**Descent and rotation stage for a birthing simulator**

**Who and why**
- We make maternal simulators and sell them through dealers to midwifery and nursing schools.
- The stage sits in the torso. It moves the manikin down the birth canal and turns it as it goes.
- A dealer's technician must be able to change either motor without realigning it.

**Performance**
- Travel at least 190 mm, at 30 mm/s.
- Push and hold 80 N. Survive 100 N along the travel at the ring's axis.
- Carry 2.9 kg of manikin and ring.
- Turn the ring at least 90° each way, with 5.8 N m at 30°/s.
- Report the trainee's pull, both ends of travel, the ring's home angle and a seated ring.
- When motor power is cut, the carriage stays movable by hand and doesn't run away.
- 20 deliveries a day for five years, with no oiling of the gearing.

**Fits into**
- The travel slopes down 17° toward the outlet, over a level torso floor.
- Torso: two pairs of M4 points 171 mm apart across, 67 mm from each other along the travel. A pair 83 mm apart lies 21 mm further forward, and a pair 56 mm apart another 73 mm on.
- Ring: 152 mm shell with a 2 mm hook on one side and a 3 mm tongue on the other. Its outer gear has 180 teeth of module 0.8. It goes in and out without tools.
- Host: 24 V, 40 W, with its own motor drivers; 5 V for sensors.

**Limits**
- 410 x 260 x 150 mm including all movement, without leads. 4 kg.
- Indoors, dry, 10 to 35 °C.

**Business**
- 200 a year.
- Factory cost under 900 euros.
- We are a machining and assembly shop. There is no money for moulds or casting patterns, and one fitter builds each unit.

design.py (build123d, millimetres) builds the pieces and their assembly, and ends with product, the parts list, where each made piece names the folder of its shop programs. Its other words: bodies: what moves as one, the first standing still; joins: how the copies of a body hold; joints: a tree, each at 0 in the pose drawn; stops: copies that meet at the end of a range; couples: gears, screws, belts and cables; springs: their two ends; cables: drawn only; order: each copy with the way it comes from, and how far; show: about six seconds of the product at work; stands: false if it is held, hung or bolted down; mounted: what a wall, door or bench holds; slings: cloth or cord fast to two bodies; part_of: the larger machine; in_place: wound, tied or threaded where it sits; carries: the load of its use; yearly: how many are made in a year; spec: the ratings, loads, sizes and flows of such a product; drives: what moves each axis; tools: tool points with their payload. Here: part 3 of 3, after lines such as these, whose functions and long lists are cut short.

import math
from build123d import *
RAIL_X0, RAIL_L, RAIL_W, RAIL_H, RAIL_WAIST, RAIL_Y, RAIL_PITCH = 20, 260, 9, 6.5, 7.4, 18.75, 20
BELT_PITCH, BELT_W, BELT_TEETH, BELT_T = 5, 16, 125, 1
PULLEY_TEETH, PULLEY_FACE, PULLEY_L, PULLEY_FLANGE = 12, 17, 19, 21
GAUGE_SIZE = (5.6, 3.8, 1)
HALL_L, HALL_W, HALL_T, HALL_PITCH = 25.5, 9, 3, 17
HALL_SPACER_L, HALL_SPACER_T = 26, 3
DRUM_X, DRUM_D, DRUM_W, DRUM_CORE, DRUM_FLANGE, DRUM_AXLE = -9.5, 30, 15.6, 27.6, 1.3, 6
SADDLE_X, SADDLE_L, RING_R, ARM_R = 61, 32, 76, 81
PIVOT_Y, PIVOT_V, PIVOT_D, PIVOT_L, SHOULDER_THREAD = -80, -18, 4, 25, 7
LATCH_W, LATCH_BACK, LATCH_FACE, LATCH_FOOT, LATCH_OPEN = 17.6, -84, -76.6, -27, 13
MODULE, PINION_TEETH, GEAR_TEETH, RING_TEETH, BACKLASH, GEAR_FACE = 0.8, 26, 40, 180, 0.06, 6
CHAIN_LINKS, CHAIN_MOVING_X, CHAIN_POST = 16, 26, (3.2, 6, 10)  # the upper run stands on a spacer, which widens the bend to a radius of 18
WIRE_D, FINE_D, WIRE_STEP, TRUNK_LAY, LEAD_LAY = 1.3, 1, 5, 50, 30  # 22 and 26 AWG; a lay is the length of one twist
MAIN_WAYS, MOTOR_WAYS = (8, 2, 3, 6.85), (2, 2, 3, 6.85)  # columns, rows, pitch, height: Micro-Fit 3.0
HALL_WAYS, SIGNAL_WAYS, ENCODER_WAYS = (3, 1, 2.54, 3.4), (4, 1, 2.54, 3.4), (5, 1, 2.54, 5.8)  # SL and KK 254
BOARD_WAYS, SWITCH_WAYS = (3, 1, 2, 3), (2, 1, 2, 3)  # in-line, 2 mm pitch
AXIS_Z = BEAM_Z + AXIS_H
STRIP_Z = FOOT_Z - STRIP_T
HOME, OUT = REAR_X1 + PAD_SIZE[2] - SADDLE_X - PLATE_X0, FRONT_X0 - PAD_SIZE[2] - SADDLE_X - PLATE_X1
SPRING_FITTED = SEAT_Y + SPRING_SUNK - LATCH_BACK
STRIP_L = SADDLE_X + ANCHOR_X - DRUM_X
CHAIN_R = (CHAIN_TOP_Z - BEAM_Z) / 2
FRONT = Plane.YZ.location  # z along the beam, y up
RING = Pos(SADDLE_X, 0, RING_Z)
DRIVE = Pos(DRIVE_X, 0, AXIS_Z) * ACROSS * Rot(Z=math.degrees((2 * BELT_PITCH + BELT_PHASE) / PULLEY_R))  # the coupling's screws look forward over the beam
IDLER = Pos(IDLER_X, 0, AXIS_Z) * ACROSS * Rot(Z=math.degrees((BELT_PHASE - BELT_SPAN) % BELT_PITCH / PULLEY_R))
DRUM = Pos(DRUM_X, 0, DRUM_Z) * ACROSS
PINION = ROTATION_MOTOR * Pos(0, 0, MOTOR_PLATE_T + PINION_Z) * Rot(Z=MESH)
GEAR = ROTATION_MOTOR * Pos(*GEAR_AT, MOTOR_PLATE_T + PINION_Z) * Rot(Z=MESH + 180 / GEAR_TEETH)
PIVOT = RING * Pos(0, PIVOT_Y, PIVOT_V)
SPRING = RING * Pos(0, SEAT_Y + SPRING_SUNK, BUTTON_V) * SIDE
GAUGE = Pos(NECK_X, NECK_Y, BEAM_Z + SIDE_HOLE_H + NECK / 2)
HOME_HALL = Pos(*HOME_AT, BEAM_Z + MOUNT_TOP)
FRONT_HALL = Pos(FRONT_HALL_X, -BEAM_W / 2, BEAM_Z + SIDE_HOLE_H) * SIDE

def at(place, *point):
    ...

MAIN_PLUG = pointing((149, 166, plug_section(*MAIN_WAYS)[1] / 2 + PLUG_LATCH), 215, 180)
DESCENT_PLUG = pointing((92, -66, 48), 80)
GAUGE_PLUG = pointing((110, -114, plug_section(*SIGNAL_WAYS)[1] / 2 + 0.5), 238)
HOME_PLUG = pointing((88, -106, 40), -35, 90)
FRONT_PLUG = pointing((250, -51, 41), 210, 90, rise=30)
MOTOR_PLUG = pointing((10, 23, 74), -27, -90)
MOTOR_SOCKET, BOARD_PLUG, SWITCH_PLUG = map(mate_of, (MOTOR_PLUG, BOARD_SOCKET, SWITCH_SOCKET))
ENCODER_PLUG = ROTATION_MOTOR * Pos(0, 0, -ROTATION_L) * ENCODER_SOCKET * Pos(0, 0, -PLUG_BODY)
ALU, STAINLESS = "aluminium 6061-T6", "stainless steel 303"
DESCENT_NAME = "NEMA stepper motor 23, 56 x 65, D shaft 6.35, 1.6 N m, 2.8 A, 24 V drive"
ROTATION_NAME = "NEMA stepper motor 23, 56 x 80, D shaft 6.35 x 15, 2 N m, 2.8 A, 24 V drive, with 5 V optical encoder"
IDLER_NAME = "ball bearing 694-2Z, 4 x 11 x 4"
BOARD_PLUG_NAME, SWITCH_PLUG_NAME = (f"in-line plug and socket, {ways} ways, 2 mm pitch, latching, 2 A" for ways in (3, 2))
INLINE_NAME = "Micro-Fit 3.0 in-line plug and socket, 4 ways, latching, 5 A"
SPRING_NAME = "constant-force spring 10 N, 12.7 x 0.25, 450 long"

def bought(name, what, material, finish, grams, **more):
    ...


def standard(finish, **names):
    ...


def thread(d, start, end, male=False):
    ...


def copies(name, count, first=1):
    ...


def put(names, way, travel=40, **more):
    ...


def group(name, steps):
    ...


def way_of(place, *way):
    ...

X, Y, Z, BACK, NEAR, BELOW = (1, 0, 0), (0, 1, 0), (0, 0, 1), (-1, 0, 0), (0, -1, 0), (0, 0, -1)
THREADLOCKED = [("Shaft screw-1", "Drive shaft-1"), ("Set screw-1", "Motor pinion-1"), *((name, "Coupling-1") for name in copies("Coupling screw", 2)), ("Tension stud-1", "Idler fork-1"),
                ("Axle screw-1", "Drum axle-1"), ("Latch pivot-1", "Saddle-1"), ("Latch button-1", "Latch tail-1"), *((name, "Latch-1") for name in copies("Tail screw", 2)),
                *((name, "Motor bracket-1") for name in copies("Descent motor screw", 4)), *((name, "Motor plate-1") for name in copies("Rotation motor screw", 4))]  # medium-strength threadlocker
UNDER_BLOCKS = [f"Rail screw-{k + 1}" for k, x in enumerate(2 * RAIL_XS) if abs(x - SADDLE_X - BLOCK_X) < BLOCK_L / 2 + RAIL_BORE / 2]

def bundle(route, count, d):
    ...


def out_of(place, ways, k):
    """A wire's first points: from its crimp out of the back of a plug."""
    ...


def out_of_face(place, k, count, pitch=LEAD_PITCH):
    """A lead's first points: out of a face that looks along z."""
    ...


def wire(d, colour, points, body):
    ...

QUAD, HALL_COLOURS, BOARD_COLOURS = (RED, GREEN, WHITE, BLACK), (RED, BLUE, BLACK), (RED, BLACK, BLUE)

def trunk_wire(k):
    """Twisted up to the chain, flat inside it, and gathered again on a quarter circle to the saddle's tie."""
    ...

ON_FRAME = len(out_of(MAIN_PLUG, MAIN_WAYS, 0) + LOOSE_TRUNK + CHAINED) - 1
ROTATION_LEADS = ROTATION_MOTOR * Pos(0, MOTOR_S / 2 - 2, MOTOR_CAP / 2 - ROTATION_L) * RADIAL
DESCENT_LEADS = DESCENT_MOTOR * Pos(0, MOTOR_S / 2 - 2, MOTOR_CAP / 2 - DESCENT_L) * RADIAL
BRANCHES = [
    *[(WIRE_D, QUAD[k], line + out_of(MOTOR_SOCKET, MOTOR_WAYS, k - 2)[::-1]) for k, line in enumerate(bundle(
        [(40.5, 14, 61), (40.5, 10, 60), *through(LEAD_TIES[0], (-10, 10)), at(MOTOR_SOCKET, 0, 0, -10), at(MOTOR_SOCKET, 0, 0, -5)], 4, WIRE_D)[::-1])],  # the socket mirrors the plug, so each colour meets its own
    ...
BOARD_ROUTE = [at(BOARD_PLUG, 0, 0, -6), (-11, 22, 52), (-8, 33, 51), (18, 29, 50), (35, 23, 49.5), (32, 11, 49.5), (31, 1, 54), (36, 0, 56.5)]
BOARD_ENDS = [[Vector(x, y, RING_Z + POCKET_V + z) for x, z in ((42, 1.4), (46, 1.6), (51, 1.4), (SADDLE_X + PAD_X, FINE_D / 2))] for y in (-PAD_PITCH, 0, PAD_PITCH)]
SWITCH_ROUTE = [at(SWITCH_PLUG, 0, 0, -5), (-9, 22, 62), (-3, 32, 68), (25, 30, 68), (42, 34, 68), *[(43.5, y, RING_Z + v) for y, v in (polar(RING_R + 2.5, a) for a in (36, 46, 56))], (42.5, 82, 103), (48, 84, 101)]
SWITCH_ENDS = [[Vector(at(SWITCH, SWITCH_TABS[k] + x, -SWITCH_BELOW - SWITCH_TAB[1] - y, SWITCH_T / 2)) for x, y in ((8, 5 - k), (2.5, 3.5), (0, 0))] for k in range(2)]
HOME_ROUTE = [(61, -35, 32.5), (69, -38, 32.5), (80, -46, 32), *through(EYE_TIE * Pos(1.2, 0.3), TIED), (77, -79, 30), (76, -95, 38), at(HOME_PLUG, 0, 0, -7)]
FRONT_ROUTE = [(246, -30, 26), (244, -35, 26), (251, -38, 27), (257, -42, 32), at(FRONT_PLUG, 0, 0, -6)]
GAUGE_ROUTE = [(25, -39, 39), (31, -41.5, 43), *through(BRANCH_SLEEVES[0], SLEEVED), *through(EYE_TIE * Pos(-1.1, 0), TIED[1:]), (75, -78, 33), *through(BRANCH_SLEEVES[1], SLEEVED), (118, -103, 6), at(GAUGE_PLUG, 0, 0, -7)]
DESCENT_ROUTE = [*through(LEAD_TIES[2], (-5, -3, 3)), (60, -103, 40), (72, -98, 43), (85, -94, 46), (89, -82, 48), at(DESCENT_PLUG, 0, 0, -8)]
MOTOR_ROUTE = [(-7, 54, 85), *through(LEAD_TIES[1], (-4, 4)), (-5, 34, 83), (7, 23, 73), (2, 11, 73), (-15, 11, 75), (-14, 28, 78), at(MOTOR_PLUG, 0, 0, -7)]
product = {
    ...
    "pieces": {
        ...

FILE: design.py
        **bought("Idler bearing outer ring", IDLER_NAME, "bearing steel", "ground steel", 1.3),
        **bought("Idler bearing inner ring", IDLER_NAME, "bearing steel", "ground steel", 0.5),
        **bought("Pad", "self-adhesive bumper 5.5 x 6 x 2.5, polyurethane 90 A", "TPU", "clear", 0.1),
        **bought("Descent motor caps", DESCENT_NAME, "die-cast aluminium", "black paint", 100),
        **bought("Descent motor stator", DESCENT_NAME, "laminated steel", "black paint", 790),
        **bought("Descent motor shaft", DESCENT_NAME, STAINLESS, "ground steel", 6),
        **bought("Rotation motor caps", ROTATION_NAME, "die-cast aluminium", "black paint", 100),
        **bought("Rotation motor stator", ROTATION_NAME, "laminated steel", "#3a3c3a paint", 1000),
        **bought("Rotation motor shaft", ROTATION_NAME, STAINLESS, "ground steel", 5),
        **bought("Encoder", ROTATION_NAME, "PC", "black plastic", 18),
        **bought("Hall switch", "sealed flange-mount Hall switch 5 V, unipolar, on at 2 mT, three leads", "PA6-GF30", "black plastic", 2),
        **bought("Traction gauge", "encapsulated strain-gauge full bridge for torque, 350 ohm, 5 V, matched to aluminium", "epoxy", "#c8b48c plastic", 0.1),
        **bought("Ring switch", "sealed subminiature microswitch 20 x 10 x 6.4, 0.1 A 30 V", "pbt", "black plastic", 2),
        **bought("Potting", "clear neutral-cure silicone, non-slumping, peelable", "silicone", "clear", 1.2),
        **bought("Spring coil", SPRING_NAME, "stainless spring steel 301", "blackened steel", 9.7),
        **bought("Spring strip", SPRING_NAME, "stainless spring steel 301", "#8c7a55 metal", 1.6, flexible=True),
        **bought("Cable chain", f"cable chain 11.5 x 10, bend radius {CHAIN_R:g}, split cross bars, {CHAIN_LINKS} links and two end links", "PA6-GF30", "black plastic", 14, flexible=True),
        **bought("Chain spacer", "aluminium round spacer M3 x 10, plain, outside 6", "aluminium", "aluminium", 0.55),
        **bought("Gear bush", "sintered bronze bush 6 x 10 x 6", "sintered bronze SINT-A50, oil-soaked", "bronze", 2),
        **bought("Gear axle", "hardened and ground shaft 6 g6 x 24, steel, chamfered", "bearing steel", "ground steel", 5.3),
        **bought("Idler axle", "hardened and ground shaft 4 g6 x 28, stainless, chamfered", "stainless steel 420", "stainless steel", 2.7),
        **bought("Latch pivot", "shoulder screw 4 x 25, M3, A2", "stainless steel 304", "stainless steel", 3.6, threads=[thread(3, (0, 0, 0), (0, 0, -SHOULDER_THREAD), male=True)]),
        **bought("Main plug", "Micro-Fit 3.0 plug, 16 ways, latching, 5 A", "pbt", "black plastic", 3),
        **bought("Descent plug", "Micro-Fit 3.0 plug, 4 ways, latching, 5 A", "pbt", "black plastic", 0.9),
        **bought("Motor plug", INLINE_NAME, "pbt", "#96928c plastic", 0.9),
        **bought("Motor socket", INLINE_NAME, "pbt", "#96928c plastic", 1.2),
        **bought("Board plug", BOARD_PLUG_NAME, "pa66", "black plastic", 0.3),
        **bought("Board socket", BOARD_PLUG_NAME, "pa66", "black plastic", 0.5),
        **bought("Switch plug", SWITCH_PLUG_NAME, "pa66", "black plastic", 0.2),
        **bought("Switch socket", SWITCH_PLUG_NAME, "pa66", "black plastic", 0.4),
        **bought("Gauge plug", "SL plug with shroud, 4 ways, 2.54 pitch, 3 A", "pbt", "black plastic", 1.3),
        **bought("Hall plug", "SL plug, 3 ways, 2.54 pitch, latching, 3 A", "pbt", "black plastic", 0.5),
        **bought("Encoder plug", "KK plug, 5 ways, 2.54 pitch, 4 A", "pa66", "white plastic", 0.5),
        **bought("Harness sleeve", "heat-shrink marker sleeve 9.5 x 24", "polyolefin", "white plastic", 0.2, flexible=True),
        **bought("Lead sleeve", "heat-shrink marker sleeve 4.8 x 24", "polyolefin", "white plastic", 0.1, flexible=True),
        **bought("Cable tie", "cable tie 2.5 x 100, nylon, 80 N", "pa66", "natural white nylon", 0.3, flexible=True),
        **bought("Lead tie", "cable tie 2.5 x 100, nylon, 80 N, drawn tight", "pa66", "natural white nylon", 0.2),
        **bought("Eye tie", "stand-off cable tie 2.5 x 100, screw eye M3, nylon, 80 N", "pa66", "natural white nylon", 0.5, flexible=True),
        **bought("Relief tie", "cable tie 2.5 x 100, screw eye M3, nylon, 80 N", "pa66", "black plastic", 0.5, flexible=True),
        **standard("stainless steel", Tie_screw="ISO7380 M3x6", Ear_screw="ISO7380 M4x10", Rail_screw="ISO4762 M3x8", Set_screw="ISO4026 M3x4", Coupling_screw="ISO4026 M3x6", Tension_stud="ROD M5x23",
                   End_screw="ISO10642 M3x10", Tension_nut="ISO4032 M5", Lock_nut="ISO4035 M5", Mount_screw="ISO4762 M3x16", Descent_motor_screw="ISO4762 M4x10", Front_switch_screw="ISO7380 M3x12",
                   Home_switch_screw="ISO7380 M3x8", Arm_screw="ISO7380 M3x8", Axle_screw="ISO7380 M4x8", Strip_screw="ISO7380 M3x5", Outer_saddle_screw="ISO4762 M3x16", Inner_saddle_screw="ISO4762 M3x12",
                   Tail_screw="ISO4762 M2x6", Cover_dowel="ISO2338 3x10", Rotation_motor_screw="ISO4762 M4x12", Chain_screw="ISO10642 M3x6", Magnet="MAGNET 6x15",
                   Mount_dowel="ISO2338 3x10", Bracket_dowel="ISO2338 3x10", Bracket_screw="ISO10642 M3x10", Block_screw="ISO4762 M3x5", Shaft_screw="ISO4762 M3x6", Shaft_washer="ISO7089 M3",
                   Latch_button="ISO7380 M3x6", Spacer_screw="ISO10642 M3x20",
                   Motor_washer="ISO7089 M4", Tension_washer="ISO7089 M5"),
        **standard("blackened steel", Cover_screw="ISO4762 M3x12", Plate_screw="ISO4762 M3x10", Ring_switch_screw="ISO4762 M2x14", Switch_washer="ISO7089 M2", Relief_screw="ISO7380 M3x6"),
    },
    "bodies": {
        "frame": ["Base plate-1", "Beam-1"],
        "carriage": ["Saddle-1", "Belt plate-1", *copies("Guide block", 2), *copies("Block screw", 4), *copies("Outer saddle screw", 4), *copies("Inner saddle screw", 4), "Magnet-1", "Home board-1", "Potting-1",
                     "Latch pivot-1", "Latch spring-1", "Ring switch-1", *copies("Switch washer", 2), *copies("Ring switch screw", 2), "Gear cover-1", *copies("Cover dowel", 2), *copies("Cover screw", 4), *copies("Plate screw", 3),
                     "Motor plate-1", "Rotation motor caps-1", "Rotation motor stator-1", "Encoder-1", *copies("Motor washer", 8, first=5), *copies("Rotation motor screw", 4), "Gear axle-1", "Spring strip-1", "Strip screw-1",
                     "Chain spacer-1", "Spacer screw-1", "Motor plug-1", "Motor socket-1", "Board plug-1", "Board socket-1", "Switch plug-1", "Switch socket-1", "Encoder plug-1",
                     "Lead sleeve-3", "Relief tie-2", "Relief screw-2", *copies("Lead tie", 2)],
        "drive shaft": ["Drive shaft-1", "Drive pulley-1", "Shaft washer-1", "Shaft screw-1", "Coupling-1", *copies("Coupling screw", 2), "Descent motor shaft-1", "Drive bearing inner ring-1", "Far bearing inner ring-1"],
        "idler": ["Idler pulley-1", *copies("Idler bearing outer ring", 2)],
        "drum": ["Spring drum-1", "Spring coil-1"],
        "rotor": ["Rotation motor shaft-1", "Motor pinion-1", "Set screw-1"],
        "gear": ["Drive gear-1", "Gear bush-1"],
        "latch": ["Latch-1", "Latch tail-1", "Latch button-1", *copies("Tail screw", 2)],
    },
    "joins": [
        *[[name, "Beam-1", "press"] for name in ("Drive bearing outer ring-1", "Far bearing outer ring-1", *copies("Mount dowel", 2))],
        *[[name, "Motor bracket-1", "press"] for name in copies("Bracket dowel", 2)],
        *[[f"Idler bearing outer ring-{k}", "Idler pulley-1", "press"] for k in (1, 2)],
        ["Idler axle-1", "Idler fork-1", "press"],
        *[[name, "Beam-1", "glue"] for name in copies("Pad", 4)],
        *[[name, "Saddle-1", "glue"] for name in ("Magnet-1", "Potting-1")],
        ["Home board-1", "Potting-1", "glue"],
        ["Traction gauge-1", "Motor mount-1", "glue"],
        *[[name, "Saddle-1", "press"] for name in copies("Cover dowel", 2)],
        ["Gear axle-1", "Motor plate-1", "press"],
        ["Gear bush-1", "Drive gear-1", "press"],
        ["Spring coil-1", "Spring drum-1", "linked"],
        *[[screw, seat, "glue"] for screw, seat in THREADLOCKED],
    ],
    "joints": [
        {"name": "descent", "type": "slide", "on": "frame", "moves": "carriage", "at": [SADDLE_X, 0, AXIS_Z], "axis": X, "range": [HOME, OUT]},
        {"name": "descent motor", "type": "hinge", "on": "frame", "moves": "drive shaft", "at": at(DRIVE), "axis": Y},
        {"name": "idler", "type": "hinge", "on": "frame", "moves": "idler", "at": at(IDLER), "axis": Y},
        {"name": "drum", "type": "hinge", "on": "frame", "moves": "drum", "at": at(DRUM), "axis": Y},
        {"name": "rotation", "type": "hinge", "on": "carriage", "moves": "gear", "at": at(GEAR), "axis": X},
        {"name": "rotation motor", "type": "hinge", "on": "carriage", "moves": "rotor", "at": at(PINION), "axis": X},
        {"name": "latch", "type": "hinge", "on": "carriage", "moves": "latch", "at": at(PIVOT), "axis": X, "range": [0, LATCH_OPEN]},
    ],
    "stops": [
        {"joint": "descent", "at": HOME, "between": ["Belt plate-1", "Pad-1"]},
        {"joint": "descent", "at": OUT, "between": ["Belt plate-1", "Pad-3"]},
        {"joint": "latch", "at": 0, "between": ["Latch-1", "Saddle-1"]},
        {"joint": "latch", "at": LATCH_OPEN, "between": ["Latch-1", "Saddle-1"]},
    ],
    "couples": [
        {"follows": "descent motor", "drive": "descent", "ratio": 360 / (PULLEY_TEETH * BELT_PITCH), "between": ["Drive pulley-1", "Belt plate-1"], "belt": "Belt-1"},
        {"follows": "idler", "drive": "descent motor", "between": ["Idler pulley-1", "Drive pulley-1"], "belt": "Belt-1"},
        {"follows": "drum", "drive": "descent", "between": ["Spring coil-1", "Spring strip-1"], "friction": True},  # the strip unwinds from the coil
        {"follows": "rotation motor", "drive": "rotation", "ratio": -GEAR_TEETH / PINION_TEETH, "between": ["Motor pinion-1", "Drive gear-1"]},
    ],
    "springs": [
        {"copy": "Latch spring-1", "from": ["carriage", at(SPRING)], "to": ["latch", at(SPRING, 0, 0, SPRING_FITTED)]},
        {"copy": "Spring strip-1", "from": ["frame", [DRUM_X, 0, STRIP_Z]], "to": ["carriage", [DRUM_X + STRIP_L, 0, STRIP_Z]]},  # it pays out at a steady 10 N, and doesn't stretch
    ],
    "slings": [["Cable chain-1", "frame", "carriage"]],

    # 24 V, 2.8 A a phase: two current-limited chopper drives; descent motor by its 4-way plug, rotation motor by ways 1 to 4 of the main plug and the in-line plug.
    # The current is halved only with no ring in the saddle: at rest under a manikin the descent motor keeps its 1.6 N m, and holds 167 N.
    # 5 V, 0.1 A: encoder (ways 5 to 8), home board (9 to 11) and ring switch (12, 13), each by a plug on the carriage; the two Hall switches and the traction gauge (a plug each).
    # The gauge gives 0.6 mV/V at 80 N. The 13 wires of the main plug are high-flex, of 0.05 mm strands; in the chain they bend on 13 diameters or more.
    "cables": [
        *[wire(d, colour, out_of(MAIN_PLUG, MAIN_WAYS, k) + trunk_wire(k) + points, lambda n: "frame" if n < ON_FRAME else "carriage") for k, (d, colour, points) in enumerate(BRANCHES)],
        *[wire(FINE_D, BOARD_COLOURS[k], out_of(BOARD_PLUG, BOARD_WAYS, k) + line + BOARD_ENDS[k], "carriage") for k, line in enumerate(bundle(BOARD_ROUTE, 3, FINE_D))],
        *[wire(FINE_D, QUAD[k], out_of(SWITCH_PLUG, SWITCH_WAYS, k) + line + SWITCH_ENDS[k], "carriage") for k, line in enumerate(bundle(SWITCH_ROUTE, 2, FINE_D))],
        *[wire(WIRE_D, QUAD[k], out_of_face(ROTATION_LEADS, k, 4) + line + out_of(MOTOR_PLUG, MOTOR_WAYS, k)[::-1], "carriage") for k, line in enumerate(bundle(MOTOR_ROUTE, 4, WIRE_D))],
        *[wire(WIRE_D, QUAD[k], out_of_face(DESCENT_LEADS, k, 4) + line + out_of(DESCENT_PLUG, MOTOR_WAYS, k)[::-1], "frame") for k, line in enumerate(bundle(DESCENT_ROUTE, 4, WIRE_D))],
        *[wire(FINE_D, QUAD[k], out_of_face(GAUGE * Pos(0, 0, GAUGE_SIZE[2]), k, 4, 1.2) + line + out_of(GAUGE_PLUG, SIGNAL_WAYS, k)[::-1], "frame")
          for k, line in enumerate(bundle(GAUGE_ROUTE, 4, FINE_D))],
        *[wire(FINE_D, HALL_COLOURS[k], out_of_face(face, k, 3) + line + out_of(plug, HALL_WAYS, k)[::-1], "frame")
          for face, route, plug in ((HOME_HALL * Pos(HALL_L / 2, 0, HALL_T / 2) * FRONT, HOME_ROUTE, HOME_PLUG), (FRONT_HALL * Pos(-HALL_L / 2, 0, HALL_SPACER_T + HALL_T / 2) * Rot(Z=180) * FRONT, FRONT_ROUTE, FRONT_PLUG))
          for k, line in enumerate(bundle(route, 3, FINE_D))],
    ],
    "drives": [
        {"joint": "descent", "by": ["Descent motor stator-1", "Descent motor shaft-1"], "rated": 80, "peak": 125, "speed": 30, "brake": False},
        {"joint": "rotation", "by": ["Rotation motor stator-1", "Rotation motor shaft-1"], "rated": 1.3, "peak": 2.6, "speed": 135, "brake": False},
    ],
    "tools": [{"on": "Saddle-1", "at": at(RING), "payload_kg": 2.9}],  # manikin and ring
    "order": [
        {"put": ["Beam-1"]},
        {"put": ["Drive bearing outer ring-1", "Drive bearing inner ring-1"], "path": [[0, 8, 0], [0, 0, 30]]},
        {"put": ["Far bearing outer ring-1", "Far bearing inner ring-1"], "path": [[0, -8, 0], [0, 0, 30]]},
        group("belt drive", [  # the endless belt goes round both pulleys before their axles go in
            {"put": ["Idler pulley-1"]},
            put(["Idler bearing outer ring-1", "Idler bearing inner ring-1"], NEAR, 10),
            put(["Idler bearing outer ring-2", "Idler bearing inner ring-2"], Y, 10),
            put("Idler spacer-1", NEAR, 10),
            put("Idler spacer-2", Y, 10),
            put("Drive pulley-1", Z),
            {"put": ["Belt-1"], "in_place": "threaded"},
            put("Idler fork-1", X),
            put("Idler axle-1", Y),
            put("Tension stud-1", X),
        ]),
        put("@belt drive", X, 330),
        put("Drive shaft-1", NEAR, 50),
        put("Shaft washer-1", Y, 20),
        put("Shaft screw-1", Y, 20),
        put("End plate-1", X),
        put(copies("End screw", 2), X),
        put(copies("Pad", 4), Z),
        put("Coupling-1", NEAR),
        put(copies("Mount dowel", 2), NEAR),
        group("torque cell", [{"put": ["Motor mount-1"]}, put("Traction gauge-1", Z)]),
        put("@torque cell", NEAR),
        put(copies("Mount screw", 2), NEAR, 50),
        group("bracket", [{"put": ["Motor bracket-1"]}, put(copies("Bracket dowel", 2), NEAR)]),
        put("@bracket", NEAR),
        put(copies("Bracket screw", 2), NEAR),
        put(["Descent motor caps-1", "Descent motor stator-1", "Descent motor shaft-1"], NEAR),
        put(copies("Motor washer", 4), NEAR, 80),
        put(copies("Descent motor screw", 4), NEAR, 80),
        put(copies("Coupling screw", 2), way_of(DRIVE, 0, 1, 0), 20),
        put("Base plate-1", BELOW),
        put(copies("Ear screw", 2), Z),
        *[put([f"Rail-{k}", f"Guide block-{k}"], Z) for k in (1, 2)],  # each is pushed against its ledge while it is screwed down
        put([name for name in copies("Rail screw", 26) if name not in UNDER_BLOCKS], Z),
        put(UNDER_BLOCKS, Z, aside={name: [3 * RAIL_PITCH, 0, 0] for name in copies("Guide block", 2)}),
        put("Hall switch-1", Z),
        put(copies("Home switch screw", 2), Z),
        put("Sensor spacer-1", NEAR),
        put("Hall switch-2", NEAR),
        put(copies("Front switch screw", 2), NEAR),
        put("Drum arm-1", Z),
        put(copies("Arm screw", 2), Z),
        {"put": ["Belt plate-1"], "path": [[0, 60, 0]]},  # under the slack belt
        put(copies("Block screw", 4), Z),
        group("gearing", [
            {"put": ["Motor plate-1"]},
            put("Gear axle-1", BACK),
            group("rotation motor", [
                {"put": ["Rotation motor caps-1", "Rotation motor stator-1", "Rotation motor shaft-1", "Encoder-1"]},
                put("Motor pinion-1", X),
                put("Set screw-1", way_of(PINION, 0, 1, 0), 20),
            ]),
            put("@rotation motor", BACK),
            put(copies("Motor washer", 8, first=5), BACK, 90),
            put(copies("Rotation motor screw", 4), BACK, 90),
            group("drive gear", [{"put": ["Drive gear-1"]}, put("Gear bush-1", X)]),
            put("@drive gear", X),
            put("Gear cover-1", X),
            put(copies("Plate screw", 3), X),
        ]),
        group("drum", [{"put": ["Spring drum-1"]}, {"put": ["Spring coil-1", "Spring strip-1"], "in_place": "wound"}]),
        group("saddle", [
            {"put": ["Saddle-1"]},
            put("Magnet-1", BELOW),
            put(copies("Cover dowel", 2), X),
            group("latch", [{"put": ["Latch-1"]}, put("Latch tail-1", NEAR), put(["Latch button-1", *copies("Tail screw", 2)], NEAR)]),
            put("Latch spring-1", NEAR),
            put("@latch", NEAR),
            put("Latch pivot-1", X),
            put("Ring switch-1", Y),
            put(copies("Switch washer", 2), Y),
            put(copies("Ring switch screw", 2), Y),
            put("@drum", BELOW),
            put("Strip screw-1", BELOW),
        ]),
        put("@saddle", Z, 60),
        put("Drum axle-1", Y),
        put("Axle screw-1", NEAR, 12),
        put([*copies("Outer saddle screw", 4), *copies("Inner saddle screw", 4)], Z),
        put("Tension washer-1", X),
        put("Tension nut-1", X),
        put("Lock nut-1", X),  # once each run of the belt has 120 N
        put("Home board-1", Z),
        {"put": ["Potting-1"], "in_place": "poured"},
        put("Chain spacer-1", Z),
        put("Cable chain-1", Y),
        put(["Chain screw-1", "Spacer screw-1"], Z),
        {"put": ["@gearing"], "path": [[10, 0, 0], [0, 30, 0], [90, 0, 0]]},
        put(copies("Cover screw", 4), X),
        {"put": [*copies("Harness sleeve", 2), *copies("Lead sleeve", 3)], "in_place": "threaded"},
        put("Encoder plug-1", way_of(ENCODER_PLUG, 0, 0, -1), 10),
        put(["Main plug-1", "Gauge plug-1", *copies("Hall plug", 2)], Z),
        {"put": ["Cable tie-1", *copies("Relief tie", 2), *copies("Lead tie", 3), "Eye tie-1"], "in_place": "tied"},
        put(["Tie screw-1", "Relief screw-1"], Z, 20),
        put("Relief screw-2", BACK, 20),
        *[put([f"{name} plug-1", f"{name} socket-1"], Z) for name in ("Board", "Switch", "Motor")],
        put("Descent plug-1", X),
    ],
    "show": [
        {"move": {"descent": HOME}, "seconds": 0.7},
        {"move": {"descent": 110}, "seconds": 1.5},
        {"move": {"rotation": 405}, "seconds": 1.3},
        {"move": {"descent": OUT}, "seconds": 1.2},
        {"move": {"descent": 0, "rotation": 0}, "seconds": 1.5},
    ],
    "stands": False,
    "mounted": ["Base plate-1"],  # the torso also holds the beam by its front ears
    "part_of": "maternal birthing simulator",
    "carries": [{"on": ["Saddle-1"], "newtons": 60}],
    "spec": {
        "grams": 3600,
        "volts": 24,
        "watts": 40,
        "mates": [["Motor bracket-1", "NEMA 23"], ["Motor plate-1", "NEMA 23"]],
        "work": [{"drive": "descent motor", "by": "motor", "out": "descent", "travel": OUT - HOME, "newtons": 80, "rated": 1400}],
        "loads": [{"on": "Saddle-1", "newtons": 100, "way": X, "at": at(RING)}],
    },
}
